Subject: Driverless baggage tug for our first airport trials

Hello,

We are a start-up that writes driving software for airport aprons. Two airports will let us work with their ground crews, and we need the first tugs in those crews' hands this season. After that we expect about 50 a year, with changes as the crews report back.

We need a tug without a cab that pulls two or three baggage carts, 3 t in all, up ramps of 6 % and at 14 km/h on the flat. Please give it 22 kW of continuous drive power on a 96 V supply, which our test gear suits. It works outdoors in rain, from -20 to +35 °C. A shift is eight hours at about 4 kW on average. The stands have no charging points, and a stop to take on energy may last ten minutes.

Parking bays limit it to 2200 x 1400 mm, hitch included. Other drivers must see over it, so keep everything below 1.8 m. The transport lift allows 970 kg. Without carts it must turn within a circle of 2.7 m.

The carts' drawbar eyes take a 30 mm pin, are up to 50 mm thick and ride 295 mm above the ground. Crews couple them by hand while the tug stands. A person at either side, in front or at the hitch must be able to stop it. It must hold its load on the ramp when power fails, and one person standing beside a dead tug must be able to free it for towing.

Our software expects two forward cameras 400 mm apart, a forward lidar and a forward radar. We also want a display on the front that tells people what the tug is about to do.

Regards,
Head of Operations

## Design

## What 3 t on a ramp asks for

I expect the tug to weigh about 997 kg, more than the 970 allowed. I size the drive for 1,059 kg, which leaves 62 for scanners and for what the crews ask for. Rolling resistance is taken as 2 %.

- Ramp: (1,059 + 3,000) x 9.81 x 0.08 = 3.2 kN at the tyres, or 12.4 kW at 14 km/h.
- Turning on the spot, with a grip of 0.7: the tyres resist with 0.7 x 1,059 x 9.81 x 0.515 m = 3.75 kN·m. At a track of 1.17 m that is 3.2 kN a side.
- Hitch: I take 6.7 kN, the tyres' whole pull at a grip of 0.65. At 0.7 it is 7.3 kN; whether the hitch's plate and welds bear that, and the jerks of the carts, has to be worked out before release. The carts alone need 2.4 kN on the ramp.

## Energy, steering and sensors

| Choice | Taken | Alternative | Why it loses |
|---|---|---|---|
| Energy | Petrol generator and 6.2 kWh pack | Battery alone | 8 h x 4 kW = 32 kWh, about 320 kg at the pack's 10 kg/kWh. Pack, generator set and fuel weigh about 165 kg |
| Steering | Fixed wheels, sides driven apart | Steered front axle | At a mean lock of 40° the outer front wheel alone runs a 4.2 m circle |
| Drive | One motor a side, chains to both wheels | A motor at each wheel | Twice the motors, reducers, brakes and inverters |
| Lidar | In the brow, between the cameras | On a roof mast | It would stand on the hood, which lifts off for service, and lose its aim |

## One drive for each side

A water-cooled motor gives 35 N·m rated and 60 peak at 3,000 rpm. A 15:1 reducer and a 15:30 chain stage make 30:1. At 90 % efficiency a side gets 945 N·m rated and 1,620 peak.

| Case | Needed per side | Available |
|---|---|---|
| Loaded ramp | 3.2 kN x 0.43 m / 2 = 685 N·m | 945 rated |
| Turning on the spot | 3.2 kN x 0.43 m = 1,380 N·m | 1,620 peak |
| Holding on the ramp | 2.4 kN x 0.43 m / 2 = 515 N·m | 46 N·m brake x 30 = 1,380 |

The reducer sees at most 60 x 15 = 900 N·m, its own losses left out, and is rated for 900 peak. Wheels of 860 mm at 100 rpm give 16 km/h.

A drive reaches 429 mm inboard from its case wall. Two end to end would need 858 mm, and the walls stand 496 apart. So they lie side by side, 130 mm ahead of and behind the middle.

## Chains, axles and a hull that is also the gear case

If one wheel takes its side's whole peak, its chain pulls 1,620 / 0.1215 = 13.3 kN. A 16B chain breaks at 60 kN. The axle is weakest at its 40 mm neck, 69 mm from the farther chain row. Bending of 146 MPa and shear of 129 MPa combine to 267 MPa, against a yield near 650 for tempered 42CrMo4. These sums are static: fatigue of the chains, and of the axle at the neck's 0.8 mm corners, must be calculated before release.

Each side of the hull is a closed box: an 8 mm outer plate, a 6 mm inner wall and 118 mm between them for two chains in oil. The same box carries the axles, so there is no separate chassis. There is no suspension either; the tyres are the only spring.

Each axle runs in two 30210 taper roller bearings, in a housing that slides 29 mm away from the drive to take up wear. That is about 3 % of the long chain. Six M14 bolts clamp it into blind threads, so none of these holes reaches the oil.

## Keeping engine heat from sensors and electrics

Two fans draw air through the rear wall and a radiator, then forward over the electrics. A baffle and a cowl shut the engine into a hot room. Its blower draws from the cool nose, and the hot air leaves through the front doors' vents and 57 slots in the nose's floor (0.067 m²).

Motors, inverters and rectifier lose 2.8 kW. The radiator gives off 3.2 kW at 30 K, so the coolant stands about 26 K above the air.

## A face that keeps its aim

Cameras, lidar, radar and display hang on a mask that is dowelled to the front hoop. The hood lifts off without touching it, so service does not disturb the sensors. The face leans back 8.6°; the radar sits on a tongue bent plumb and looks level.

## Coupling and stopping

Two 15 mm jaws, 60 mm apart, hold a 30 mm pin. The pull acts below the bolts and tips the hitch about the top of its pad, which puts 6.7 kN on each lower M16.

Stop buttons stand on both sides, on the nose and in the tail bay, about 415 mm from the pin's head. Springs close the brakes. One lever behind the right hatch opens both for towing, and its cam first opens a switch in the stop chain.

## Making 50 a year, with changes expected

Laser-cut and folded sheet needs no tools of its own, so a changed panel is a changed file. Only the axle and its housing, 200 of each a year, justify a die and a pattern. An axle turned from bar would start as 70 kg and end near 9.

| Pieces | Material | Process |
|---|---|---|
| Hull, chain cases, hitch, wheel discs | S355 | Laser, some folded or tapped; welded |
| Rails, hoops | S235 tube | Sawn or bent, drilled |
| Mask, rear wall | DC01, 2 mm | Laser and folded |
| Hood, nose, skirts | Aluminium 5052, 2 mm | Laser and folded |
| Doors | Aluminium 5052, 2 mm | Turret punched |
| Axles | 42CrMo4 | Forged, turned, hobbed, ground |
| Axle housings | Ductile iron | Sand-cast, turned, milled |
| Hitch pin | 42CrMo4 | Turned, hardened |
| Baffle, cowl, deck, tank sheets | Aluminium 5052 | Laser, most folded |
| Filler neck and head, camera bezels | Aluminium 6061 | Turned |
| Exhaust pipe, heat shields | Stainless 304 | Bent; laser and folded |
| Case gaskets, baffle flap | NBR, EPDM | Cut from sheet |

Motors, reducers, brakes, inverters, generator set, pack, chains, sprockets, bearings, rims, tyres and sensors are bought.

## Cables and hoses

Each inverter has a 250 A fuse and 50 mm² leads. Two contactors part the pack from the drives. A stop opens them, cuts both inverters' torque and the ignition, and lets the brakes close. Coolant runs in one loop through inverters, rectifier and motors. No cable crosses a moving joint.

## Assembly and service

Weld the frame, then fit axles, drives and chains from outside and above. Batteries, exhaust, generator set, baffle and cowl follow, then tank, deck and rear wall. Mask, nose, hood, doors and wheels come last. Wheel bearings and seals draw out sideways with their axle, once the oil is drained and a set screw is eased through the chain case's lid. The front lids lie partly under an engine bearer and the rear ones partly under the deck, so this takes time. The traction pack comes out only with hood, deck and rear wall off.

## Check against the brief

The model that follows doesn't have the scanners and the thinner hull plate asked for below yet. Both hold up its release, as do the strength sums and the release lever's hand force still to be settled; the generator waits for the buyer's answer.

- **3 t, 6 % ramp:** met by calculation, 685 of 945 N·m a side, at a grip of 0.31, which wet concrete gives.
- **14 km/h:** the drive gives 16 km/h; whether the scanners asked for below see far enough to allow 14 must still be checked.
- **22 kW, 96 V:** missed as a continuous rating; two motors of 11 kW give it for over an hour at a time. With losses and the 12 V loads they draw about 25 kW, so the pack adds 3 kW to the generator's 22. The ramp takes 12.4 kW: is an hour at 22 enough for you, or must the generator set deliver all 25, at more weight?
- **Eight hours at 4 kW:** to be tested. The pickup leaves about 1 l of the 23, so 22 l x 8.9 kWh x 20 % = 39 kWh, nearly ten hours, or about eight and a half with all 12 V loads on.
- **Ten-minute stop:** met; it takes on 23 l of petrol, or 2.3 l a minute, which even a hand pump gives.
- **2200 mm length:** met, 2,191 over the front stop button and the jaws, with room for the welds' tolerances. Half-round jaws would make it 2,216, so their ends are 25 mm flatter. That leaves 14.5 mm of steel behind the pin's hole; 6.7 kN on one jaw alone shear it at 15 MPa.
- **1400 mm width:** met, 1,380 over the tyres.
- **1.8 m height:** met, 1,618 with the beacon.
- **970 kg:** missed, about 997 kg estimated. Heavy hull plate and two energy sources are the price of this layout. Hood, doors, nose and skirts are of aluminium, which dents sooner but saves about 62 of the 95 kg they would weigh in steel. A magnet can't hold an aluminium hatch, so each hatch carries one of its own to meet the one in its frame. At least 27 kg and the scanners' own weight must still come out before a tug goes on the lift: thinner hull plate, whose strength has to be worked out, must give them out of its 160. The first tug must then be weighed.
- **2.7 m turning circle:** the body sweeps 2.4 m. The torque is to be tested on rough concrete, where grip above 0.8 would use up the peak; motors and reducers would then have to be stronger.
- **Drawbar eye:** met, with a 30 mm pin, a 60 mm gap and its middle at 295 mm. Crews pull a clip and lift the pin by hand; the tail's stop button latches and, pressed first, keeps the tug standing.
- **Stops at four places:** met, with a button on each side, one on the nose and one in the tail bay.
- **Holding without power:** met by calculation, 1,380 against 515 N·m a side.
- **Freeing a dead tug:** one lever, 1.15 m above the ground, opens both brakes; the hand force it takes isn't shown and must be settled with the brakes' maker before release. Nothing then holds the tug, so it must be coupled to the towing vehicle first. The wheels still turn the motors, so it must be towed slowly.
- **Cameras, lidar, radar, display:** met, cameras 400 mm apart.
- **Rain and -20 to +35 °C:** to be tested. The pack is heated, and coolant reaches about 61 °C on the hottest day.
- **50 a year, first units this season:** the processes suit the number; the date is to be tested. The forging die and the casting pattern must be ordered first.

Nothing looks aft, so the tug never reverses on to a cart. Safety laser scanners fit for rain must watch the ground all round, except where a coupled cart stands, and stop the drives before the tug reaches anyone, also as its tail swings; their places, range and supply have to be worked out. From 14 km/h with 3 t behind, the brakes' 6.4 kN (2 x 1,380 N·m / 0.43 m) take 4.8 m on the dry flat once they grip, and more in rain or downhill, so the tug must never drive faster than it can stop within the scanners' range. Turning on the spot also scrubs the tyres.

design.py (build123d, millimetres) builds the pieces and their assembly, and ends with product, the parts list, where each made piece names the folder of its shop programs. Its other words: bodies: what moves as one, the first standing still; joins: how the copies of a body hold; joints: a tree, each at 0 in the pose drawn; after: joints that move first; holds_by: the pair that keeps a setting, or hand, or load; stops: copies that meet at the end of a range; couples: gears, screws, belts and cables; followers: pushed along until they touch; rolls: how it runs on the floor; cables: drawn only; order: each copy with the way it comes from, and how far; show: about six seconds of the product at work; comes_out: pulls right out; along: threaded on before the wire is fixed; bends: pressed aside as the other moves; carries: the load of its use; yearly: how many are made in a year; spec: the ratings, loads, sizes and flows of such a product; drives: what moves each axis; unit: two parts of one bought reducer or screw; tolerances: datums, sizes and fits that matter, by piece. Part 1 of 6:

FILE: design.py
"""Cabless baggage tug: a skid-steered petrol-electric tractor under a faceted hood of sheet aluminium.

x runs from nose to tail, the left side is at -y, and the origin lies on the ground between the wheels.
Round pieces of the drive are built along z, and z is their distance from the tug's centre plane.
"""

import functools
import math

from build123d import *


LEFT, RIGHT = -1, 1
SIDES = (LEFT, RIGHT)
LOW = (Align.CENTER, Align.CENTER, Align.MIN)
HIGH = (Align.CENTER, Align.CENTER, Align.MAX)
CLEAR = {3: 3.4, 4: 4.5, 5: 5.5, 6: 6.6, 8: 9, 10: 11, 12: 13.5, 14: 15.5, 16: 17.5}  # ISO 273 holes
PITCH = {3: 0.5, 4: 0.7, 5: 0.8, 6: 1, 8: 1.25, 10: 1.5, 12: 1.75, 14: 2, 16: 2}
CLINCH = {4: (5.4, 7.9, 2), 5: (6.4, 8.7, 2), 6: (8.7, 11, 4)}  # self-clinching nuts: hole, body, height
RIVET_NUT = {6: 9, 8: 11}  # holes for rivet nuts

# Wheels: lug tyres on W7 x 20 rims
WHEELBASE, TRACK, TYRE_D, TYRE_W = 1030, 1170, 860, 210
AXLE_X, AXLE_Z, WHEEL_Y = WHEELBASE / 2, TYRE_D / 2, TRACK / 2
CORNERS = [(end, side) for side in SIDES for end in (-1, 1)]  # left front, left rear, right front, right rear
WHEEL_TURN = (105, 113, 90, 30)  # where a flat of each disc faces
LUGS, LUG_H, BEAD_GRIP = 20, 28, 5
RIM_D, BEAD_D, WELL_D, RIM_W, RIM_T = 555, 508, 456, 184, 4
DISC_Y, DISC_T, DISC_FLAT, DISC_HOLE_R = 588, 8, 170, 138
PILOT_D, WHEEL_PCD = 110, 150

# Hood: its facets are given on the inner face; u and v run along and up its raked side
SKIN, SIDE_Y, RAKE, SEAM = 2, 422, 5, 3
FRAME_Y = SIDE_Y - SKIN
EDGE_BREAK = 0.4  # the cut edges of hood, doors, mask and nose are brushed round by so much, and are drawn square
CHIN_X, CHIN_Z = -1118, 862  # the side's lower front corner
SHOULDER, PEAK, HAUNCH, HEEL = (25, 400), (735, 535), (1655, 535), (1870, 0)
ROOF_Z = 1528
BROW, CROWN = (-1120, 208, ROOF_Z), (-125, 105, ROOF_Z)
TAIL, TOE_X, TOE_Z = (978, 200, 914), 870, 470
LIP_H, RETURN_W = 38, 45
DOOR_U, PILLAR_U, RAIL_V, POST_U, HATCH_V = 133, (741, 976), 22, 50, 343
VENT_D, VENT_PITCH, VENT_V, VENT_ROWS = 6, 14, 166, 13
FRONT_VENTS, REAR_VENTS = (178, 40), (1006, 45)  # first column, columns
GRIP_W = 12
FRONT_GRIP, HATCH_GRIP, REAR_GRIP = ((153, 166), (153, 334)), ((958, 381), (958, 481)), ((1724, 170), (1663, 322))
POCKET_UV, POCKET_W, POCKET_H, POCKET_DEPTH = (858, 250), 176, 140, 22
MOUTH_R, MOUTH_SLIT, POINTER_V, POINTER_R = 88, 12, 125, 12
HOOD_HOLE, HOLD_HOLE = 9, 18  # the first lets the hood float on its screws, the second lets a door pass over a screw head
HATCH_MID, HINGE_U, HINGE_L, HINGE_RISE, HINGE_NOTCH, HATCH_SWING = 428, 742, 90, 3, 3.5, 178.5
HATCH_WINDOW, CATCH_UV, CATCH_D = (861, 210, 140), (915, 496), 12  # the window's middle, length and height
BOWL_V, BOWL_W, BOWL_FLOOR, BOWL_BACK, FILLER_TILT, FILLER_UP = 350, 218, 42, 116, 30, 60  # the filler's bowl behind the left hatch
TAIL_GRIP = ((470, 290), (555, 290))
BEACON_X, ANTENNA_X = -560, -400

# Mask and nose
BROW_X, VISOR_OUT = -1040, 6
MASK_CLEAR, MASK_BACK = 1.5, -1028  # its flanges stand clear of the hood and end ahead of the hoop
MASK_Y = FRAME_Y - MASK_CLEAR
MASK_SEAT_Z, MASK_SEAT_W, MASK_SEAT_T, MASK_SCREW_X, DOWEL_X, DOWEL_D = 880, 24, 6, -1052, -1072, 6
BROW_PAD_Y, BROW_PAD_D = 90, 16
SCREEN_W, SCREEN_V, WINDOW_T = 644, (22, 380), 4
LOUVRE_Y, LOUVRES, LOUVRE_PITCH = 377, 12, 28
LAMP_Y, LAMP_Z, CAMERA_Y, CAMERA_Z = 146, 1458, 200, 1333
NOSE_CREASE, NOSE_LOW, NOSE_BEVEL, NOSE_STOP_Z = (-1084, 640), (-990, 460), 28, 749
AIR_SLOT, FLOOR_SLOT_X, FLOOR_SLOT_L, FLOOR_SLOT_PITCH = 10, (-918, -772), 120, 22
STOP_D, STOP_HOLE = 88, 22.3  # palm buttons in IEC 60947-5-1 panel holes

# Hull and frame
HULL_X, HULL_Y, HULL_Z, DECK_Z, HULL_CUT = 690, 380, 285, 700, 85
HULL_T, BELLY_T, WALL_T = 8, 4, 6
RAIL_W, RAIL_H, RAIL_T, RAIL_X = 40, 60, 3, (-1040, 700)
RAIL_Y, RAIL_Z = HULL_Y + RAIL_W / 2, DECK_Z - RAIL_H / 2
HOOP, HOOP_T, HOOP_R = 30, 2, 90
HOOP_NUT_HEAD = (13, 1.5)  # the hood touches the hoops only at these heads
HOOP_FACE = FRAME_Y - HOOP_NUT_HEAD[1]
HOOP_Y = HOOP_FACE - HOOP / 2
HOOP_X = (-1010, -85, 500)
HOOP_SHAPES = ((1235, 52, 1505), (1290, 34, 1480), (1230, 0, 1230))  # shoulder, slope, top
HOOP_SCREWS = ((910, 1150), (806, 1193), (872, 1085))
HOLD_SCREWS = ((), (1145,), (1125,))  # these hold the hood while its rear doors are off
REAR_WALL_SCREWS, REAR_WALL_WAY = [(y, 684) for y in (-235, -80, 80, 235)], (150, 794)
REAR_WALL_Y, REAR_WALL_TOP, STAY_Z, LEVER_Z = 350, 1130, (770, 1030), (1040, 1110)
MASTER_AT, MASTER_HOLE, MASTER_SCREWS, MASTER_STUDS = (0, 830), 42, [(-42, 0), (42, 0)], [(-14, 0), (14, 0)]
TAIL_STOP_AT, STOP_BRACKET, SOUNDER_AT, SOUNDER = (-135, 745), (100, 70, 120), (-142, 840), (60, 60, 40)  # in the tail's bay
SKIRT_SCREWS = (-960, -420, 0, 620)

WALL_Y, CASE_TOP, CASE_LID_T = 248, 660, 4  # chain cases
LID_X, CASE_LID, CASE_WINDOW = 519, (316, 110), (272, 66)
CASE_SCREWS = [(x, y) for x in (-120, 0, 120) for y in (-44, 44)]
GASKET_T, FOAM_T, SQUEEZED, STOP_WASHER_HOLE = 2, 2.5, 1.6, 12.5  # an ISO 7089 M6 washer round each screw stops the squeeze
COVER_D, COVER_T, COVER_HOLE, COVER_PCD = 180, 4, 140, 160
DRAIN_Z, BOSS_D, BOSS_T, PLUG_D, PLUG_PITCH = 308, 30, 12, 12, 1.5
LEVEL_Z = AXLE_Z - 20  # a case is filled until oil runs from its upper plug: 17 l, which stand over the wheel bearings' lowest rollers
BELLY_DRAINS, SPILL_WAY = [(-480, 0), (0, 0), (480, 0)], (5, -200)
BAY_X, BAY_Z, BAY_SCREW_Y = (310, 645), 415, 225

DRIVE_X, DRIVE_Z, REDUCTION = 130, 520, 15  # the left drive lies ahead of the centre, the right one behind
CHAIN_PITCH, ROLLER_D, TOOTH_W, SEAT_R = 25.4, 15.88, 16, 8.15  # ISO 606 16B-1
SMALL_TEETH, LARGE_TEETH, SMALL_TIP, LARGE_TIP, SHORT_LINKS, LONG_LINKS = 15, 30, 134, 256, 54, 74
SPROCKET_Y, SPROCKET_HUB, SET_SCREW_D, SET_SCREW_L = (273, 333), 80, 8, 20  # each row has room for the chain's ISO 606 pins, and inboard for the joining link's clip
SPLINE_SIZE, SPLINE_MODULE, SPLINE_TEETH = 48, 2, 22
SPLINE_D, SPLINE_BORE = (SPLINE_SIZE - k * SPLINE_MODULE for k in (0.2, 2))
REDUCER_SPLINE = (30, 0.45, 43.6)  # DIN 5480 W48 x 2 x 30 x 22: pressure angle, shift in modules, root diameter
AXLE_SPLINE = (20, 0.8, 42.2)  # JIS D 2001 48 x 22 x 2; its root is 1 smaller, as a gear hob leaves it
NECK_D, NECK_L, KEEPER_W = 40, 17, 10
CONE_D, CUP_D, BEARING_W, SHOULDERS = 50, 90, 21.75, (406, 500)  # ISO 355 30210
SEAT_D, COLLAR_D, LOCKNUT_W = CONE_D + 0.02, 65, 14
HOUSING_FLANGE, HOUSING_T, HOUSING_D, HOUSING_END, HOUSING_PCD, HOUSING_HOLE = 264, 20, 112, 538, 204, 15
EASE, TAKE_UP = 3, 29  # a housing slides so far in to join a new chain, and so far out as it wears: 3 % of the long chain, 4 % of the short one
SLACK, SLOT_X = (TAKE_UP + EASE) / 2, AXLE_X + (TAKE_UP - EASE) / 2
O_GROOVE = (153, 4, 2.3)  # mean diameter, width and depth for an O-ring 150 x 3, which lies between the hull's slot and the bolts' over the whole travel
COLLAR_END, HUB_END, HUB_FLANGE, HUB_T, NOTCH_W, NOTCH_R = 556, 604, 184, 16, 32, 84
WASHER_D, WASHER_T, LOCK_WASHER_T = 64, 8, 3.4
NUT_RING_W, NUT_RING_T, NUT_RING_THREAD, NUT_RING_DRILL = 32, 25, 17, 20
JACK_X, JACK_Y, JACK_L, LUG_T = 364, 393, 70, 12
PAD_D, PAD_T, SPIGOT_D, REDUCER_PCD, MOTOR_PCD, FLANGE_T = 240, 12, 130, 200, 165, 14
PAD_Y, PAD_BORE, PAD_CHAMFER = WALL_Y - PAD_T, SPIGOT_D + 0.3, 4  # the chamfer holds an O-ring 129 x 3
MOTOR_Y, BRAKE_Y, ENCODER_Y, BRAKE_D, BRAKE_PCD, RELEASE_Y = 102, -98, -153, 150, 132, -133
KEY_W, KEYWAY_W, FLANK_PLACE = 7.98, 8.07, 0.03  # DIN 6885 sliding fit, 8 h9 in 8 D10, at the middle of each band; width and symmetry together place a flank
RELEASE_R, RELEASE_TURN, JACKET_D, JACKET_PORTS = 150, 35, 180, [(-112, 0, -60), (-112, 0, 50)]

# Generator set, tank and electrics
BEARER_X, BEARER_SIDES, BEARER_T, MOUNT_Y, MOUNT_H, CRANK_Z = (-870, -640), (-54, 35), 4, 190, 40, 905
FOOT_Z = DECK_Z + BEARER_T + MOUNT_H
EXHAUST_X, EXHAUST_Y, EXHAUST_D, EXHAUST_R, MANIFOLD_Z, SILENCER_Y, SILENCER_Z = -780, -320, 38, 95, 790, (-150, 280), 570
EXHAUST_T, EXHAUST_FLANGE_T, EXHAUST_GASKET_T, SHIELD_T = 2, 6, 1.5, 1
SILENCER_BOLTS = [(-80, 674), (160, 674)]
BULKHEAD_X, BULKHEAD_TOP, BULKHEAD_Y, TRAY_END, TRAY_SCREWS = -380, 1230, 370, -106, (-350, -135)
TANK_X, TANK, TANK_T, TANK_LIFT, TANK_FOOT = -250, (160, 560, 290), 2, 12, 36
PICKUP_Y, SENDER_Y, FILLER_D, HOSE_BORE, HOSE_D, HOSE_R = 200, 60, 50, 45, 55, 70
ULLAGE, NECK_DIP = 30, 40  # under the tank's roof: filling stops at 23 l and leaves 2.7 l of air; warming by 30 K takes 0.7 l of it
VALVE_SPOT, TANK_BOSS_D, TANK_BOSS_T, TANK_THREAD, SEAL_T, VALVE_TOP = (-295, -130), 44, 6, (24, 1.5), 2, 36
BAFFLE_X, BAFFLE_KNEE, COWL_X, COWL_Y, COWL_Z, COWL_LAP, COWL_FLANGE = RAIL_X[0] + 50, 1030, -890, 412, 1205, 34, 25
INTAKE_D, INTAKE_BORE, INTAKE_SEAL_T, INTAKE_GAP, FILTER_X, FILTER_D = 230, 206, 6, 4.2, -750, 190
DECK_X, DECK_T, DECK_SCREWS = (-62, 480), 3, (-40, 200, 440)
DECK_TOP = DECK_Z + DECK_T
INVERTER_X, INVERTER_Y = 25, 220
FAN_Y, FAN_Z, FAN_W, FAN_T, FAN_FLANGE, FAN_BORE, FAN_PITCH = 170, 1000, 200, 60, 6, 190, 172
RADIATOR, RADIATOR_SCREWS, COOLANT_X, COOLANT_Y, GRILLE_SLOT = (70, 600, 220), (566, 170), 655, 230, (94, 8)
BOX_X, BOX_Y, BOX, BOX_T, BRIM, SPACER_H, PLATE_T = 345, 190, (220, 300, 130), 2, 22, 15, 4
BOX_FLOOR = DECK_TOP + BOX_T
PLATE_TOP, ENTRY_Z = BOX_FLOOR + SPACER_H + PLATE_T, 778
BAR_X, BAR_W, BAR_T, SEAT_H, SEAT_THREAD, CONTACTOR_PITCH, FUSE_PITCH = 375, 24, 6, 52, 17, 32, 70
BOARD, BOARD_T, BOARD_AT, BOARD_HOLES, STANDOFF_H = (100, 120), 1.6, (295, 132), [(x, y) for x in (-45, 45) for y in (-55, 0, 55)], 12

# Hitch
HITCH_X, HITCH_Z, JAW_GAP, JAW_T, JAW_W, PIN_D = 1020, 295, 60, 15, 150, 30
PIN_NOSE_D, CLIP_Z, CLIP_WIRE, CLIP_HOLE = 22, 239, 4, 4.5
HITCH_PAD, HITCH_PAD_T, HITCH_PAD_Z, HITCH_TOP = (530, 170), 18, 510, 660
HITCH_BOLTS = [(y, z) for y in (-115, 115) for z in (450, 570)]
WEB_Y, WEB_T, TIE_X, BUFFER_Y = 50, 10, 925, 100


# ---------------------------------------------------------------- helpers

def polar(r, degrees):
    return r * math.cos(math.radians(degrees)), r * math.sin(math.radians(degrees))


def bolt_circle(d, count, start=0):
    return [polar(d / 2, start + 360 * k / count) for k in range(count)]


def corners(length, width, x=0, y=0):
    return [(x + i * length / 2, y + j * width / 2) for i in (-1, 1) for j in (-1, 1)]


def flipped(point):
    return point[0], -point[1], point[2]


def at(origin, z_dir=(0, 0, 1), x_dir=None):
    return Location(Plane(origin, x_dir, z_dir) if x_dir else Plane(origin, z_dir=z_dir))


def drill(spots, d, plane=Plane.XY, depth=400):
    """Holes in the piece being built, at spots on a plane and half the depth to each side of it."""
    with Locations(*[plane.location * Pos(*spot) for spot in spots]):
        Cylinder(d / 2, depth, mode=Mode.SUBTRACT)


def spun(profile):
    """Adds the body that a profile of (radius, z) sweeps about the z axis."""
    with BuildSketch(Plane.XZ) as section:
        Polygon(*profile, align=None)
    revolve(section.sketch, Axis.Z)


def slot(ends, width):
    """Cuts a round-ended slot from the sketch being drawn."""
    (x0, y0), (x1, y1) = ends
    SlotCenterPoint(((x0 + x1) / 2, (y0 + y1) / 2), (x1, y1), width, mode=Mode.SUBTRACT)


def rim_of(corner_list):
    return list(zip(corner_list, corner_list[1:] + corner_list[:1]))


def normal_of(facet):
    return sum((a.cross(b) for a, b in rim_of(facet)), Vector()).normalized()


def shared_edge(one, other):
    """The numbers of the edges along which two facets meet, or None."""
    for i, (a, b) in enumerate(rim_of(one)):
        way = (b - a).normalized()
        for j, ends in enumerate(rim_of(other)):
            low, high = sorted((p - a).dot(way) for p in ends)
            if all((p - a).cross(way).length < 1e-4 for p in ends) and min(high, (b - a).length) - max(low, 0) > 1:
                return i, j


def set_back(facet, backs):
    """The facet with each edge moved inward to where its bend begins."""
    n, ways = normal_of(facet), [(b - a).normalized() for a, b in rim_of(facet)]
    return [p + (ways[k] * backs[k - 1] - ways[k - 1] * backs[k]) / ways[k - 1].cross(ways[k]).dot(n) for k, p in enumerate(facet)]


def folded(facets, t, out, r=None):
    """Sheet of thickness t on the side "out" of the first facet; each further facet hangs on an earlier one by a bend of inside radius r."""
    r = r or t
    facets = [[Vector(p) for p in facet] for facet in facets]
    if normal_of(facets[0]).dot(Vector(out)) < 0:
        facets[0].reverse()
    backs, bends = [[0] * len(facet) for facet in facets], []
    for j, child in enumerate(facets[1:], 1):
        i = next(i for i in range(j) if shared_edge(facets[i], child))
        (a, b), (c, d) = (rim_of(f)[k] for f, k in zip((facets[i], child), shared_edge(facets[i], child)))
        if (b - a).dot(d - c) > 0:
            child.reverse()
        k, m = shared_edge(facets[i], child)
        n1, n2, way = normal_of(facets[i]), normal_of(child), (b - a).normalized()
        radius = r if n2.dot(way.cross(n1)) > 0 else -r - t
        backs[i][k] = backs[j][m] = abs(radius) * math.tan(math.radians(n1.get_angle(n2) / 2))
        bends.append((i, k, j, m, n1, n2, radius))
    flats = [set_back(facet, back) for facet, back in zip(facets, backs)]
    with BuildPart() as sheet:
        for flat in flats:
            extrude(Face(Wire.make_polygon(flat)), t, dir=normal_of(flat))
        for i, k, j, m, n1, n2, radius in bends:
            (a, b), (c, d) = rim_of(flats[i])[k], rim_of(flats[j])[m]
            way = (b - a).normalized()
            start, end = a + way * max((d - a).dot(way), 0), b + way * min((c - b).dot(way), 0)
            section = Face(Wire.make_polygon([start, end, end + n1 * t, start + n1 * t]))
            revolve(section, Axis(start - n1 * radius, n1.cross(n2)), n1.get_angle(n2))
    return sheet.part


def strip(path, width, t, out, r=None):
    """Sheet folded along a path of (x, z), as wide as given along y."""
    return folded([[(a[0], -width / 2, a[1]), (b[0], -width / 2, b[1]), (b[0], width / 2, b[1]), (a[0], width / 2, a[1])] for a, b in zip(path, path[1:])], t, out, r)


def outboard(x, z, side, turn=0):
    """The place of a round piece whose axis runs across the tug; turn is seen from the left."""
    return at((x, 0, z), (0, side, 0), (math.cos(math.radians(turn)), 0, math.sin(math.radians(turn))))


def upright(y, t, side):
    """The place of a plate drawn in x and z, that lies from y to y + t off the centre plane."""
    return at((0, -y if side == LEFT else y + t, 0), (0, -1, 0), (1, 0, 0))


def raked(y, side):
    """The place of a panel of the hood's side, drawn in u and v."""
    return upright(y, SKIN, side) * Pos(CHIN_X, CHIN_Z) * Rot(0, 0, -RAKE)


def on_side(u, v, y=SIDE_Y):
    c, s = polar(1, RAKE)
    return CHIN_X + u * c + v * s, y, CHIN_Z - u * s + v * c


def to_side(x, z):
    c, s = polar(1, RAKE)
    return (x - CHIN_X) * c - (z - CHIN_Z) * s, (x - CHIN_X) * s + (z - CHIN_Z) * c


# ---------------------------------------------------------------- hood

def door_top(u):
    """The upper edge of the opening in the hood's side."""
    return min(SHOULDER[1] + (u - SHOULDER[0]) * (PEAK[1] - SHOULDER[1]) / (PEAK[0] - SHOULDER[0]), PEAK[1]) - RAIL_V


def door_end(v):
    """The slanted rear edge of that opening."""
    return HEEL[0] - POST_U - v * (HEEL[0] - HAUNCH[0]) / HAUNCH[1]


OPENING_V = PEAK[1] - RAIL_V
FRONT_DOOR_SCREWS = [(u, v) for u in (200, 690) for v in (75, door_top(u) - 24)]
REAR_DOOR_SCREWS = [to_side(x, z) for x, heights in zip(HOOP_X[1:], HOOP_SCREWS[1:]) for z in heights]
HOLD_SPOTS = [to_side(x, z) for x, heights in zip(HOOP_X, HOLD_SCREWS) for z in heights]
FRONT_DOOR_HOLES, REAR_DOOR_HOLES = {CLEAR[6]: FRONT_DOOR_SCREWS}, {HOOD_HOLE: REAR_DOOR_SCREWS, HOLD_HOLE: HOLD_SPOTS}
FRONT_VENT_SPOTS = [(FRONT_VENTS[0] + i * VENT_PITCH, VENT_V + j * VENT_PITCH) for j in range(VENT_ROWS) for i in range(FRONT_VENTS[1])]
REAR_VENT_ROWS = [REAR_VENTS[1] + (VENT_ROWS - 1 - j) // 3 for j in range(VENT_ROWS)]
REAR_VENT_SPOTS = [(REAR_VENTS[0] + i * VENT_PITCH, VENT_V + j * VENT_PITCH) for j, count in enumerate(REAR_VENT_ROWS) for i in range(count)]
FRONT_DOOR = [(DOOR_U + SEAM, 0), (PILLAR_U[0] - SEAM, 0), (PILLAR_U[0] - SEAM, door_top(PILLAR_U[0] - SEAM) - SEAM), (DOOR_U + SEAM, door_top(DOOR_U + SEAM) - SEAM)]
FRONT_WINDOW = [(143, 100), (728, 100), (728, door_top(728) - 45), (143, door_top(143) - 45)]  # in the frame behind that door
REAR_DOOR = [(PILLAR_U[1] + SEAM, 0), (door_end(0) - SEAM, 0), (door_end(OPENING_V - SEAM) - SEAM, OPENING_V - SEAM), (PILLAR_U[1] + SEAM, OPENING_V - SEAM)]
BEACON_SCREWS = [(BEACON_X + x, y) for x, y in bolt_circle(70, 3)]
TAIL_LAMP_AT, TAIL_LAMP_SCREWS = at((TAIL[0] + SKIN, 0, TAIL[2] - 21), (1, 0, 0), (0, 1, 0)), [(-150, 0), (150, 0)]


def make_roof():
    peak = on_side(*PEAK)
    with BuildPart() as roof:
        add(folded([[BROW, CROWN, flipped(CROWN), flipped(BROW)], [BROW, peak, CROWN], [flipped(p) for p in (BROW, peak, CROWN)]], SKIN, (0, 0, 1)))
        top = Plane.XY.offset(ROOF_Z)
        drill(BEACON_SCREWS, CLEAR[5], top)
        drill([(BEACON_X, 0)], 18, top)  # beacon's plug
        drill([(ANTENNA_X, 0)], CLEAR[16], top)
    return roof.part


def make_back():
    haunch, lip = on_side(*HAUNCH), (TAIL[0], TAIL[1] - 4, TAIL[2] - LIP_H)
    across = lambda a, b: [a, b, flipped(b), flipped(a)]
    fall = (haunch[2] - CROWN[2]) / (haunch[0] - CROWN[0])
    with BuildPart() as back:
        add(folded([across(CROWN, haunch), across(haunch, TAIL), across((TAIL[0], lip[1], TAIL[2]), lip)], SKIN, (0, 0, 1)))
        with BuildSketch(Plane((CROWN[0], 0, ROOF_Z), (1, 0, fall), (-fall, 0, 1))):
            (x0, y), (x1, _) = (((x - CROWN[0]) * math.hypot(1, fall), y) for x, y in TAIL_GRIP)
            SlotCenterPoint(((x0 + x1) / 2, y), (x1, y), 2 * GRIP_W)
        extrude(amount=10, both=True, mode=Mode.SUBTRACT)
        drill(TAIL_LAMP_SCREWS, CLEAR[4], Plane(TAIL_LAMP_AT), 10)
        drill([(0, 0)], 12, Plane(TAIL_LAMP_AT), 10)  # lamp's plug
    return back.part


@functools.cache
def make_right_side():
    shoulder, peak, haunch, heel = (Vector(on_side(*p)) for p in (SHOULDER, PEAK, HAUNCH, HEEL))
    tail = Vector(TAIL)
    n = (tail - haunch).cross(heel - haunch).normalized()
    toe = Vector(TOE_X, haunch.Y - (n.X * (TOE_X - haunch.X) + n.Z * (TOE_Z - haunch.Z)) / n.Y, TOE_Z)
    edge = (toe - tail).normalized()
    outline = [(0, 0), (DOOR_U, 0), (DOOR_U, door_top(DOOR_U)), (PEAK[0], OPENING_V), (door_end(OPENING_V), OPENING_V), (door_end(0), 0), HEEL, HAUNCH, PEAK, SHOULDER]
    stiffener = [tail + edge * 50, toe - edge * 12, toe - edge * 30 - n * RETURN_W, tail + edge * 55 - n * RETURN_W]
    with BuildPart() as side:
        add(folded([[on_side(*p) for p in outline], [shoulder, peak, BROW], [peak, haunch, CROWN], [haunch, heel, toe, tail], stiffener], SKIN, (0, 1, 0)))
        drill([(HOOP_X[0], z) for z in HOOP_SCREWS[0]], HOOD_HOLE, Plane.XZ.offset(-SIDE_Y), 10)
    return side.part


def make_left_side():
    with BuildPart() as side:
        add(mirror(make_right_side(), Plane.XZ, mode=Mode.PRIVATE))
    return side.part


def pocket_mouth():
    """The barrel-shaped opening in front of a side's stop button, with a slit along its top, and the small triangle that points at it."""
    width, height = POCKET_W - 8, POCKET_H - 8
    with BuildSketch() as mouth:
        with Locations(POCKET_UV):
            Rectangle(width, height)
            Circle(MOUTH_R, mode=Mode.INTERSECT)
            with Locations((0, (height - MOUTH_SLIT) / 2)):
                RectangleRounded(width, MOUTH_SLIT, 3)
        with Locations((POCKET_UV[0], POINTER_V)):
            RegularPolygon(POINTER_R, 3, rotation=90)
    return mouth.sketch


def make_side_frame():
    """Spot-welded behind the side: the rebate for the doors and the hatch."""
    foot, head = to_side(MASK_BACK + 4, 862), to_side(MASK_BACK + 4, 1254)
    with BuildPart() as frame:
        with BuildSketch():
            Polygon((foot[0], 8), (HEEL[0] - 14, 8), (HAUNCH[0] - 6, PEAK[1] - 8), (PEAK[0], PEAK[1] - 8), head, align=None)
            with BuildSketch(mode=Mode.SUBTRACT) as windows:
                Polygon(*FRONT_WINDOW, align=None)
                Polygon((995, 60), (1592, 60), (1592, 162), (door_end(162) - 14, 162), (door_end(345) - 14, 345), (1545, 345), (1545, 490), (1040, 490), (1040, 345), (995, 345), align=None)
                with Locations((HATCH_WINDOW[0], HATCH_MID)):
                    Rectangle(*HATCH_WINDOW[1:])
                fillet(windows.vertices(), 6)
            with Locations(CATCH_UV):
                Circle(CATCH_D)
            add(pocket_mouth(), mode=Mode.SUBTRACT)
        extrude(amount=SKIN)
        drill(FRONT_DOOR_SCREWS, CLINCH[6][0])
        drill([to_side(HOOP_X[0], z) for z in HOOP_SCREWS[0]] + REAR_DOOR_SCREWS + HOLD_SPOTS, HOOD_HOLE)
        drill([CATCH_UV], CATCH_D + 0.2)
    return frame.part


def door(outline, grip, screws, vents):
    with BuildPart() as panel:
        with BuildSketch() as blank:
            Polygon(*outline, align=None)
            slot(grip, GRIP_W)
            for d, spots in screws.items():
                with Locations(*spots):
                    Circle(d / 2, mode=Mode.SUBTRACT)
        face = blank.face()
        holes = [Wire.make_circle(VENT_D / 2, Plane((u, v, 0))) for u, v in vents]
        extrude(Face(face.outer_wire(), face.inner_wires() + holes), SKIN, dir=(0, 0, 1), clean=False)
    return panel.part


def make_front_door():
    return door(FRONT_DOOR, FRONT_GRIP, FRONT_DOOR_HOLES, FRONT_VENT_SPOTS)


def make_rear_door():
    return door(REAR_DOOR, REAR_GRIP, REAR_DOOR_HOLES, REAR_VENT_SPOTS)


def make_hatch():
    """A finger in its slot swings it forward; its weight and a pair of magnets keep it shut. The filler lies behind the left one, the brakes' release behind the right one."""
    with BuildPart() as hatch:
        with BuildSketch():
            with Locations((HINGE_U, HATCH_V + SEAM)):
                RectangleRounded(PILLAR_U[1] - HINGE_U, OPENING_V - HATCH_V - 2 * SEAM, 2, align=Align.MIN)
            with Locations((HINGE_U, HATCH_MID)):
                Rectangle(2 * HINGE_NOTCH, HINGE_L + 2, mode=Mode.SUBTRACT)
            slot(HATCH_GRIP, GRIP_W)
        extrude(amount=SKIN)
        drill([CATCH_UV], CATCH_D + 0.2)
    return hatch.part


def knuckle(start, end, foot):
    """Adds a length of the hatch's hinge, which lies along y in the seam, with its weld foot."""
    peg(2 * HINGE_RISE - 0.4, (0, start, 0), (0, end, 0))
    block((foot[0], start, -HINGE_RISE), (foot[1], end, -1))


def make_hinge_pin():
    with BuildPart() as fixed:
        for end in (-1, 1):
            knuckle(*sorted((end * HINGE_L / 4, end * HINGE_L / 2)), (-2, 2))
        peg(3, (0, -HINGE_L / 2, 0), (0, HINGE_L / 2, 0))
    return fixed.part


def make_hinge_barrel():
    with BuildPart() as moving:
        knuckle(0.2 - HINGE_L / 4, HINGE_L / 4 - 0.2, (1, HINGE_NOTCH))
        drill([(0, 0)], 3.1, Plane.XZ)
    return moving.part


TILT_COS, TILT_SIN = polar(1, FILLER_TILT)
FILLER_SEAT = Plane((0, FILLER_UP * TILT_COS, -BOWL_FLOOR - FILLER_UP * TILT_SIN), (1, 0, 0), (0, TILT_SIN, TILT_COS))
BOWL_DRAIN, NIPPLE_D, NIPPLE_T, NIPPLE_L = Plane((BOWL_W / 2 - 14, 0, -20), (1, 0, 0), (0, -1, 0)), 8, 1, 22
VENT_SPOT, VENT_PIPE_D, VENT_PIPE_L = (-70, 35), 12, 36


def make_filler_bowl():
    """Seam-welded behind the left frame, so that spills and the cap's vapour stay outside the hood; its floor falls to the drain."""
    rise, depth = BOWL_BACK * TILT_COS, BOWL_FLOOR + BOWL_BACK * TILT_SIN
    sill, foot, head, brow = (0, 0), (0, -BOWL_FLOOR), (rise, -depth), (rise + depth * TILT_SIN / TILT_COS, 0)
    across = lambda a, b, half: [(-half, *a), (half, *a), (half, *b), (-half, *b)]
    half = BOWL_W / 2
    facets = [across(foot, head, half), across(foot, sill, half - 0.3), across(head, brow, half - 0.3)]
    facets += [[(side * half, *p) for p in (sill, foot, head, brow)] for side in SIDES]
    with BuildPart() as bowl:
        add(folded(facets, SKIN, (0, 0, -1)))
        drill([(0, 0)], HOSE_BORE + 0.4, FILLER_SEAT, 10)
        drill([(0, 0)], NIPPLE_D + 0.3, BOWL_DRAIN, 10)
        drill([VENT_SPOT], VENT_PIPE_D + 0.3, FILLER_SEAT, 10)
    return bowl.part


def nipple(d, length):
    with BuildPart() as tube:
        with BuildSketch(Plane.YZ):
            Circle(d / 2)
            Circle(d / 2 - NIPPLE_T, mode=Mode.SUBTRACT)
        extrude(amount=length)
    return tube.part


def make_drain_nipple():
    return nipple(NIPPLE_D, NIPPLE_L)


def make_vent_nipple():
    """The tank breathes through it into the bowl, above the filler's mouth."""
    return nipple(VENT_PIPE_D, VENT_PIPE_L)


def make_stop_panel():
    with BuildPart() as panel:
        with BuildSketch():
            with Locations((PILLAR_U[0], 0)):
                RectangleRounded(PILLAR_U[1] - PILLAR_U[0], HATCH_V, 2, align=Align.MIN)
            add(pocket_mouth(), mode=Mode.SUBTRACT)
        extrude(amount=SKIN)
    return panel.part


def tray(length, width, height, t, brim=0):
    """An open box on z = 0, given by its inside, perhaps with a mitred brim; the welds that close its corners are left out"""
    floor = [Vector(x, y, 0) for x, y in ((-length / 2, -width / 2), (length / 2, -width / 2), (length / 2, width / 2), (-length / 2, width / 2))]
    facets, up = [floor], Vector(0, 0, height)
    for a, b in rim_of(floor):
        way = (b - a).normalized()
        a, b, out = a + way * 0.3, b - way * 0.3, way.cross(Vector(0, 0, brim))
        facets += [[a, b, b + up, a + up]] + [[a + up, b + up, b + up + out + way * brim, a + up + out - way * brim]] * bool(brim)
    return folded(facets, t, (0, 0, -1))


def make_stop_pocket():
    with BuildPart() as pocket:
        add(tray(POCKET_W, POCKET_H, POCKET_DEPTH, SKIN))
        drill([(0, 0)], STOP_HOLE)
    return pocket.part


# ---------------------------------------------------------------- mask and nose

SILL = on_side(*SHOULDER)
FACE_UP = Vector(SILL[0] - CHIN_X, 0, SILL[2] - CHIN_Z).normalized()
FACE = Plane((CHIN_X, 0, CHIN_Z), (0, 1, 0), (FACE_UP.Z, 0, -FACE_UP.X))  # the mask's inner face: y, up, inward
BROW_AT = Plane((BROW_X + SKIN, 0, 0), (0, 1, 0), (1, 0, 0))  # the brow's inner face: y, z, inward
SCREEN_STUDS = [(side * 333, v) for side in SIDES for v in (50, 200, 350)]
BROW_SCREWS, HOOP_FRONT = [(side * BROW_PAD_Y, HOOP_SHAPES[0][2]) for side in SIDES], HOOP_X[0] - HOOP / 2
BROW_PAD_L = HOOP_FRONT - BROW_X - SKIN
LAMP_SCREWS = [(-20, 0), (20, 0)]
LAMP_SPOTS = [(-LAMP_Y, LAMP_Z), (LAMP_Y, LAMP_Z), (0, LAMP_Z)]
CAMERA_SPOTS, CAMERA_SCREWS = [(side * CAMERA_Y, CAMERA_Z) for side in SIDES], bolt_circle(46, 3, 90)
LIDAR_FACE, LIDAR_SCREWS, LIDAR_EAR = (130, 44), [(-80, 0), (80, 0)], 5
VISOR_FOOT, VISOR_HEAD, VISOR_THROAT = (SIDE_Y - 6, SILL[2] + SKIN + 0.5), (BROW[1] - 2, ROOF_Z - SKIN - 0.5), 192


def moved(spots, by):
    return [(x + u, y + v) for u, v in by for x, y in spots]


def visor_corners():
    """The visor's right half: foot and head at its mouth, then head and foot at the brow."""
    foot, head = Vector(SILL[0] - VISOR_OUT, *VISOR_FOOT), Vector(BROW[0] - VISOR_OUT, *VISOR_HEAD)
    throat = Vector(BROW_X, VISOR_THROAT, VISOR_HEAD[1])
    return foot, head, throat, foot + (throat - head) * ((BROW_X - foot.X) / (BROW_X - head.X))


def make_visor():
    right = [tuple(p) for p in visor_corners()]
    with BuildPart() as visor:
        add(folded([[right[1], right[2], flipped(right[2]), flipped(right[1])], right, [flipped(p) for p in right]], SKIN, (0, 0, 1)))
    return visor.part


def make_mask():
    """It stands on two dowelled seats of the front hoop and is screwed to them and to its crown, so the sensors keep their aim when the hood comes off."""
    low, high = FACE.origin + FACE_UP, Vector(SILL[0], 0, SILL[2])
    _, _, throat, foot = visor_corners()
    sill_y, inner = foot.Y, BROW_X + SKIN
    wide = lambda p, y: (p.X, y, p.Z)
    facets = [[wide(low, -MASK_Y), wide(low, MASK_Y), wide(high, MASK_Y), wide(high, -MASK_Y)],
              [wide(high, -sill_y), wide(high, sill_y), (inner, sill_y, high.Z), (inner, -sill_y, high.Z)],
              [(inner, y, z) for y, z in ((-sill_y, high.Z), (sill_y, high.Z), (sill_y, high.Z + 6), (throat.Y + 2, throat.Z + 1), (-throat.Y - 2, throat.Z + 1), (-sill_y, high.Z + 6))]]
    for y in (-MASK_Y, MASK_Y):
        a, b = low + FACE_UP * 8, high - FACE_UP * 6
        facets.append([wide(a, y), wide(b, y), (MASK_BACK, y, b.Z), (MASK_BACK, y, a.Z)])
    with BuildPart() as mask:
        add(folded(facets, SKIN, (-1, 0, 0)))
        with BuildSketch(FACE):
            with Locations((0, sum(SCREEN_V) / 2)):
                RectangleRounded(SCREEN_W, SCREEN_V[1] - SCREEN_V[0], 8)
            for side in SIDES:
                with Locations(*[(side * LOUVRE_Y, 47 + k * LOUVRE_PITCH) for k in range(LOUVRES)]):
                    SlotOverall(62, 12, rotation=side * 35)
        extrude(amount=-SKIN, mode=Mode.SUBTRACT)
        with BuildSketch(BROW_AT):
            with Locations((0, CAMERA_Z)):
                RectangleRounded(LIDAR_FACE[0] + 2, LIDAR_FACE[1] + 2, 5)
        extrude(amount=-SKIN, mode=Mode.SUBTRACT)
        drill(SCREEN_STUDS, 5, FACE, 10)
        drill(CAMERA_SPOTS, 33, BROW_AT, 10)
        drill(moved(CAMERA_SCREWS, CAMERA_SPOTS), CLEAR[4], BROW_AT, 10)
        drill(moved(LAMP_SCREWS, LAMP_SPOTS), CLEAR[5], BROW_AT, 10)
        drill(LAMP_SPOTS, 14, BROW_AT, 10)
        drill(BROW_SCREWS, HOOD_HOLE, BROW_AT, 10)
    return mask.part


def make_mask_seat():
    """Welded to the front hoop in the frame's jig."""
    with BuildPart() as seat:
        with BuildSketch() as plate:
            with Locations((HOOP_FRONT, 0)):
                Rectangle(HOOP_FRONT - DOWEL_X + MASK_SEAT_W / 2, MASK_SEAT_W, align=(Align.MAX, Align.CENTER))
            fillet(plate.vertices().group_by(Axis.X)[0], 6)
        extrude(amount=MASK_SEAT_T)
        drill([(MASK_SCREW_X, 0)], CLEAR[6])
        drill([(DOWEL_X, 0)], DOWEL_D)
    return seat.part


def make_mask_foot():
    """Welded into a lower corner of the mask; its slot holds the dowel fore and aft."""
    toe = CHIN_X + (MASK_SEAT_Z + MASK_SEAT_T - CHIN_Z) * FACE_UP.X / FACE_UP.Z
    with BuildPart() as foot:
        with BuildSketch() as plate:
            with Locations((toe, 0)):
                Rectangle(MASK_BACK - 4 - toe, 2 * (MASK_Y - HOOP_Y), align=(Align.MIN, Align.CENTER))
            chamfer(plate.vertices(), 3)
            slot(((DOWEL_X, -1), (DOWEL_X, 1)), DOWEL_D + 0.2)
        extrude(amount=MASK_SEAT_T)
        drill([(MASK_SCREW_X, 0)], 6)
    return foot.part


def make_brow_pad():
    """Welded to the front hoop's crown."""
    with BuildPart() as pad:
        peg(BROW_PAD_D, (0, 0, 0), (BROW_PAD_L, 0, 0))
        drill([(0, 0)], 6, Plane.YZ)
    return pad.part


def make_window():
    with BuildPart() as window:
        with BuildSketch():
            with Locations((0, sum(SCREEN_V) / 2)):
                RectangleRounded(SCREEN_W + 44, SCREEN_V[1] - SCREEN_V[0] + 20, 6)
        extrude(amount=WINDOW_T)
        drill(SCREEN_STUDS, 7)
    return window.part


BEZEL_T = 8
BEZEL_OUTSIDE, BEZEL_INSIDE = [(31, 0), (31, BEZEL_T - 1), (30, BEZEL_T)], [(18.5, BEZEL_T), (16.5, BEZEL_T - 2), (16.5, 0)]


def make_camera_bezel():
    with BuildPart() as bezel:
        spun(BEZEL_OUTSIDE + BEZEL_INSIDE)
        drill(CAMERA_SCREWS, CLEAR[4])
    return bezel.part


NOSE_TOP = (CHIN_X, CHIN_Z - 1)
NOSE_SLOPE = (NOSE_CREASE[0] - NOSE_TOP[0]) / (NOSE_TOP[1] - NOSE_CREASE[1])
NOSE_STOP_AT = at((NOSE_TOP[0] + NOSE_SLOPE * (NOSE_TOP[1] - NOSE_STOP_Z), 0, NOSE_STOP_Z), (-1, 0, -NOSE_SLOPE), (0, 1, 0))
NOSE_END = -HULL_X - 3
TAILPIPE = (EXHAUST_X, 220)
FLOOR_SLOTS = [(x, k * FLOOR_SLOT_PITCH) for x in FLOOR_SLOT_X for k in range(-15, 16) if math.dist((x, k * FLOOR_SLOT_PITCH), TAILPIPE) > 55]


def make_nose():
    stations = [(*NOSE_TOP, FRAME_Y), (*NOSE_CREASE, FRAME_Y - NOSE_BEVEL), (*NOSE_LOW, HULL_Y), (NOSE_END, NOSE_LOW[1], HULL_Y)]
    with BuildPart() as nose:
        add(folded([[(a[0], -a[2], a[1]), (b[0], -b[2], b[1]), (b[0], b[2], b[1]), (a[0], a[2], a[1])] for a, b in zip(stations, stations[1:])], SKIN, (-1, 0, 0)))
        drill([(0, 0)], STOP_HOLE, Plane(NOSE_STOP_AT), 10)
        drill([TAILPIPE], 70, Plane.XY.offset(NOSE_LOW[1]), 10)
        with BuildSketch(Plane.XY.offset(NOSE_LOW[1])):  # the engine's hot air leaves here
            with Locations(*FLOOR_SLOTS):
                SlotOverall(FLOOR_SLOT_L, AIR_SLOT)
        extrude(amount=-SKIN, mode=Mode.SUBTRACT)
    return nose.part


@functools.cache
def make_right_skirt():
    """Two narrow facets bevel the nose's corner."""
    crease, end = (NOSE_CREASE[0] + NOSE_BEVEL, FRAME_Y, NOSE_CREASE[1]), RAIL_X[1]
    top = lambda x: CHIN_Z + 6 - (x - CHIN_X) * math.tan(math.radians(RAKE))
    upper = [(NOSE_TOP[0], FRAME_Y, NOSE_TOP[1]), crease, (end, FRAME_Y, crease[2]), (end, FRAME_Y, top(end)), (CHIN_X + 6, FRAME_Y, top(CHIN_X + 6))]
    lower = [crease, (NOSE_LOW[0], HULL_Y, NOSE_LOW[1]), (NOSE_END, HULL_Y, NOSE_LOW[1]), (NOSE_END, FRAME_Y, crease[2])]
    corner = Vector(NOSE_CREASE[0], FRAME_Y - NOSE_BEVEL, NOSE_CREASE[1])
    bevels = [[tip, *(p + (tip - p).normalized() * 0.6 for p in (corner, Vector(crease)))] for tip in (Vector(upper[0]), Vector(lower[1]))]
    with BuildPart() as skirt:
        add(folded([upper, lower, *bevels], SKIN, (0, 1, 0)))
        drill([(x, RAIL_Z) for x in SKIRT_SCREWS], CLEAR[6], Plane.XZ, 1000)
    return skirt.part


def make_left_skirt():
    with BuildPart() as skirt:
        add(mirror(make_right_skirt(), Plane.XZ, mode=Mode.PRIVATE))
    return skirt.part


# ---------------------------------------------------------------- wheels

def make_tyre():
    """R-1 tread; the chevrons point forward at the top, the way of -x."""
    bead, lip, half, crown = (BEAD_D - BEAD_GRIP) / 2, RIM_D / 2, RIM_W / 2 - RIM_T, TYRE_D / 2 - LUG_H
    with BuildSketch(Plane.XZ) as envelope:
        with BuildLine():
            ThreePointArc((crown, -TYRE_W / 2), (TYRE_D / 2, 0), (crown, TYRE_W / 2))
            Polyline((crown, TYRE_W / 2), (crown - 52, TYRE_W / 2 - 6), (crown - 30, 80), (crown - 6, 30), (crown - 6, -30), (crown - 30, -80), (crown - 52, 6 - TYRE_W / 2), (crown, -TYRE_W / 2))
        make_face()
    with BuildPart() as lug:
        with BuildSketch(Plane.YZ.offset(crown - 70)):
            with BuildLine():
                ThreePointArc((-64, -2), (-2, 50), (28, 110))
                Line((28, 110), (66, 110))
                ThreePointArc((66, 110), (28, 32), (-42, -15))
                Line((-42, -15), (-64, -2))
            make_face()
        extrude(amount=110)
        revolve(envelope.sketch, Axis.Z, mode=Mode.INTERSECT)
    pair = [lug.part, lug.part.mirror(Plane.XY).rotate(Axis.Z, 180 / LUGS)]
    with BuildPart() as tyre:
        with BuildSketch(Plane.XZ):
            with BuildLine():
                Polyline((lip, half), (bead, half), (bead, half - 20), (lip, half - 16))
                ThreePointArc((lip, half - 16), (330, 92), (crown - 38, 80))
                ThreePointArc((crown - 38, 80), (crown - 14, 0), (crown - 38, -80))
                ThreePointArc((crown - 38, -80), (330, -92), (lip, 16 - half))
                Polyline((lip, 16 - half), (bead, 20 - half), (bead, -half), (lip, -half))
                ThreePointArc((lip, -half), (335, -TYRE_W / 2), (crown - 27, -94))
                ThreePointArc((crown - 27, -94), (crown, 0), (crown - 27, 94))
                ThreePointArc((crown - 27, 94), (335, TYRE_W / 2), (lip, half))
            make_face()
        revolve(axis=Axis.Z)
        add([one.rotate(Axis.Z, 360 * k / LUGS) for k in range(LUGS) for one in pair])
    return tyre.part


WHEEL_BOLTS = bolt_circle(WHEEL_PCD, 6)
VALVE_AT = at((WELL_D / 2 + 10, 0, 46), (-15, 0, 22), (0, 1, 0))


def make_rim():
    lip, bead, well, half = RIM_D / 2, BEAD_D / 2, WELL_D / 2, RIM_W / 2
    inside = [(lip, half), (bead - RIM_T, half), (bead - RIM_T, 55), (well, 40)]
    outside = [(well + RIM_T, 38), (bead, 53), (bead, half - RIM_T), (lip, half - RIM_T)]
    with BuildPart() as rim:
        with BuildSketch(Plane.XZ) as section:
            Polygon(*inside, *[(r, -z) for r, z in inside[::-1]], *[(r, -z) for r, z in outside[::-1]], *outside, align=None)
            fillet([v for v in section.vertices() if abs(v.X - bead + RIM_T) < 0.01 or abs(v.X - well) < 0.01], 9)
            fillet([v for v in section.vertices() if abs(v.X - lip) < 0.01], 1.5)
        revolve(axis=Axis.Z)
        drill([(0, 0)], 11.3, Plane(VALVE_AT), 16)
    return rim.part

def make_wheel_disc():
    with BuildPart() as disc:
        with BuildSketch():
            Circle(WELL_D / 2 - 0.2)
            RegularPolygon(DISC_FLAT, 3, major_radius=False, rotation=60, mode=Mode.INTERSECT)
        extrude(amount=DISC_T)
        drill([(0, 0)], PILOT_D + 0.4)
        drill(WHEEL_BOLTS, CLEAR[14])
        drill(bolt_circle(2 * DISC_HOLE_R, 3, 60), 12)
    return disc.part


# ---------------------------------------------------------------- hull and frame

CASE_Y = HULL_Y - HULL_T
CASE_MID = (WALL_Y + CASE_Y) / 2
COVER_SCREWS = bolt_circle(COVER_PCD, 4, 45)
RADIATOR_SPOTS = corners(*RADIATOR_SCREWS, 0, FAN_Z)
BAFFLE_SCREWS = [(y, RAIL_Z) for y in (-300, 0, 300)]
FAN_SPOTS, FAN_SCREWS = [(side * FAN_Y, FAN_Z) for side in SIDES], corners(FAN_PITCH, FAN_PITCH)
AXLE_SLOTS = [(-SLOT_X, AXLE_Z), (SLOT_X, AXLE_Z)]
HOUSING_BOLTS, REDUCER_BOLTS = bolt_circle(HOUSING_PCD, 6, 30), bolt_circle(REDUCER_PCD, 8, 22.5)


def hull_outline(top, inset=0):
    """The hull seen from the side, from the top of its front wall round to the top of its rear wall."""
    x, z, ease = HULL_X - inset, HULL_Z + inset, inset * math.tan(math.radians(22.5))
    half = [(x, top), (x, HULL_Z + HULL_CUT + ease), (HULL_X - HULL_CUT - ease, z)]
    return [(-x, z) for x, z in half] + half[::-1]


def make_belly():
    with BuildPart() as belly:
        add(strip(hull_outline(DECK_Z, BELLY_T), 2 * CASE_Y, BELLY_T, (-1, 0, 0), 6))
        drill(SILENCER_BOLTS, CLEAR[8], Plane.YZ.offset(-HULL_X), 20)
        drill(REAR_WALL_SCREWS, RIVET_NUT[6], Plane.YZ.offset(HULL_X), 20)
        floor = Plane.XY.offset(HULL_Z)
        drill([SPILL_WAY], GROMMET_HOLE, floor, 20)
        drill(BELLY_DRAINS, 10, floor, 20)
    return belly.part


def make_rear_wall():
    """Keeps hands out of the electrics. Its wings are screwed to the rear hoop, and the radiator stands between its grille and the fans."""
    x, y, top, foot, stay = HULL_X, REAR_WALL_Y, REAR_WALL_TOP, DECK_Z - 32, HOOP_X[2] + HOOP / 2
    facets = [[(x, -y, foot), (x, y, foot), (x, y, top), (x, -y, top)], [(x, 6 - y, top), (x, y - 6, top), (x - 25, y - 6, top), (x - 25, 6 - y, top)]]
    for s in SIDES:
        folds = [(x, s * y), (stay, s * (HOOP_Y - 20)), (stay, s * (HOOP_Y + 13))]
        facets += [[(*a, DECK_Z + 6), (*a, top - 8), (*b, top - 8), (*b, DECK_Z + 6)] for a, b in zip(folds, folds[1:])]
    face = Plane.YZ.offset(x)
    with BuildPart() as wall:
        add(folded(facets, SKIN, (1, 0, 0)))
        drill(REAR_WALL_SCREWS + RADIATOR_SPOTS, CLEAR[6], face, 10)
        drill([(s * HOOP_Y, z) for s in SIDES for z in STAY_Z], CLEAR[6], Plane.YZ.offset(stay), 10)
        drill([REAR_WALL_WAY, TAIL_STOP_AT], GROMMET_HOLE, face, 10)
        drill(moved(MASTER_SCREWS, [MASTER_AT, SOUNDER_AT]), CLEAR[5], face, 10)
        drill([MASTER_AT], MASTER_HOLE, face, 10)
        drill([SOUNDER_AT], 14, face, 10)
        with BuildSketch(face):
            with Locations((0, FAN_Z)):
                with GridLocations(GRILLE_SLOT[0] + 10, GRILLE_SLOT[1] + 6, 5, 14):
                    SlotOverall(*GRILLE_SLOT)
        extrude(amount=SKIN, mode=Mode.SUBTRACT)
    return wall.part


def make_stop_bracket():
    """Spot-welded to the rear wall, it brings the fourth stop button to the mouth of the bay, within reach of the hand that couples a cart."""
    face, width, depth = STOP_BRACKET
    half = [(face / 2, depth), (face, 0), (face + 26, 0)]
    with BuildPart() as bracket:
        add(strip([(-x, z) for x, z in half[::-1]] + half, width, SKIN, (0, 0, 1)))
        drill([(0, 0)], STOP_HOLE)
    return bracket.part


def make_hull_side():
    """The axles pass through its slots, in which they move to tension the chains."""
    with BuildPart() as side:
        with BuildSketch() as plate:
            Polygon(*hull_outline(DECK_Z), align=None)
            fillet(plate.vertices().sort_by(Axis.Y)[:4], 10)
            with Locations(*AXLE_SLOTS):
                SlotCenterToCenter(2 * SLACK, 78, mode=Mode.SUBTRACT)
        extrude(amount=HULL_T)
        drill(moved(HOUSING_BOLTS, AXLE_SLOTS), CLEAR[14])
        drill([(-DRIVE_X, DRIVE_Z)], COVER_HOLE)
        drill(moved(COVER_SCREWS, [(-DRIVE_X, DRIVE_Z)]), 6)
        drill([(0, DRAIN_Z), (0, LEVEL_Z)], BOSS_D + 0.3)
    return side.part


def make_case_wall():
    with BuildPart() as wall:
        with BuildSketch() as plate:
            Polygon(*hull_outline(CASE_TOP - WALL_T, BELLY_T), align=None)
            fillet(plate.vertices().sort_by(Axis.Y)[:4], 8)
        extrude(amount=WALL_T)
        drill([(-DRIVE_X, DRIVE_Z)], 160)  # the reducer's pad is seal-welded in here too
    return wall.part


def make_case_rim():
    """It closes the chain case into a box; the windows lie over the axle sprockets, where the chains are joined and the set screws are reached."""
    with BuildPart() as rim:
        with BuildSketch():
            Rectangle(2 * (HULL_X - BELLY_T), CASE_Y - WALL_Y)
            with Locations((-LID_X, 0), (LID_X, 0)):
                RectangleRounded(*CASE_WINDOW, 4, mode=Mode.SUBTRACT)
        extrude(amount=WALL_T)
        drill(moved(CASE_SCREWS, [(-LID_X, 0), (LID_X, 0)]), 6)
    return rim.part


def make_case_gasket():
    with BuildPart() as gasket:
        with BuildSketch():
            RectangleRounded(*CASE_LID, 10)
            RectangleRounded(*CASE_WINDOW, 4, mode=Mode.SUBTRACT)
        extrude(amount=GASKET_T)
        drill(CASE_SCREWS, STOP_WASHER_HOLE)
    return gasket.part


def make_case_lid():
    with BuildPart() as lid:
        with BuildSketch():
            RectangleRounded(*CASE_LID, 10)
        extrude(amount=CASE_LID_T)
        drill(CASE_SCREWS, CLEAR[6])
        drill([(0, 0)], BOSS_D + 0.3)
    return lid.part


def make_plug_boss():
    with BuildPart() as boss:
        Cylinder(BOSS_D / 2, BOSS_T, align=LOW)
        drill([(0, 0)], PLUG_D)
    return boss.part


def make_cover():
    with BuildPart() as cover:
        Cylinder(COVER_D / 2, COVER_T, align=LOW)
        drill(COVER_SCREWS, CLEAR[6])
    return cover.part


def make_cover_gasket():
    with BuildPart() as gasket:
        Cylinder(COVER_D / 2, GASKET_T, align=LOW)
        drill([(0, 0)], COVER_HOLE)
        drill(COVER_SCREWS, STOP_WASHER_HOLE)
    return gasket.part


def make_reducer_pad():
    with BuildPart() as pad:
        r = PAD_BORE / 2
        spun([(r + PAD_CHAMFER, PAD_Y), (PAD_D / 2, PAD_Y), (PAD_D / 2, WALL_Y), (r + 1, WALL_Y), (r, WALL_Y - 1), (r, PAD_Y + PAD_CHAMFER)])
        drill(REDUCER_BOLTS, 10, Plane.XY.offset(PAD_Y))
    return pad.part


def make_jack_lug():
    with BuildPart() as lug:
        with BuildSketch() as plate:
            with Locations((HULL_Y - JACK_Y, 0)):
                Rectangle(32, 44, align=(Align.MIN, Align.CENTER))
            fillet(plate.vertices().group_by(Axis.X)[-1], 12)
        extrude(amount=LUG_T)
        drill([(0, 0)], 12)
    return lug.part


def box_section(width, height, wall):
    with BuildSketch() as section:
        RectangleRounded(width, height, 1.5 * wall)
        RectangleRounded(width - 2 * wall, height - 2 * wall, wall / 2, mode=Mode.SUBTRACT)
    return section.sketch
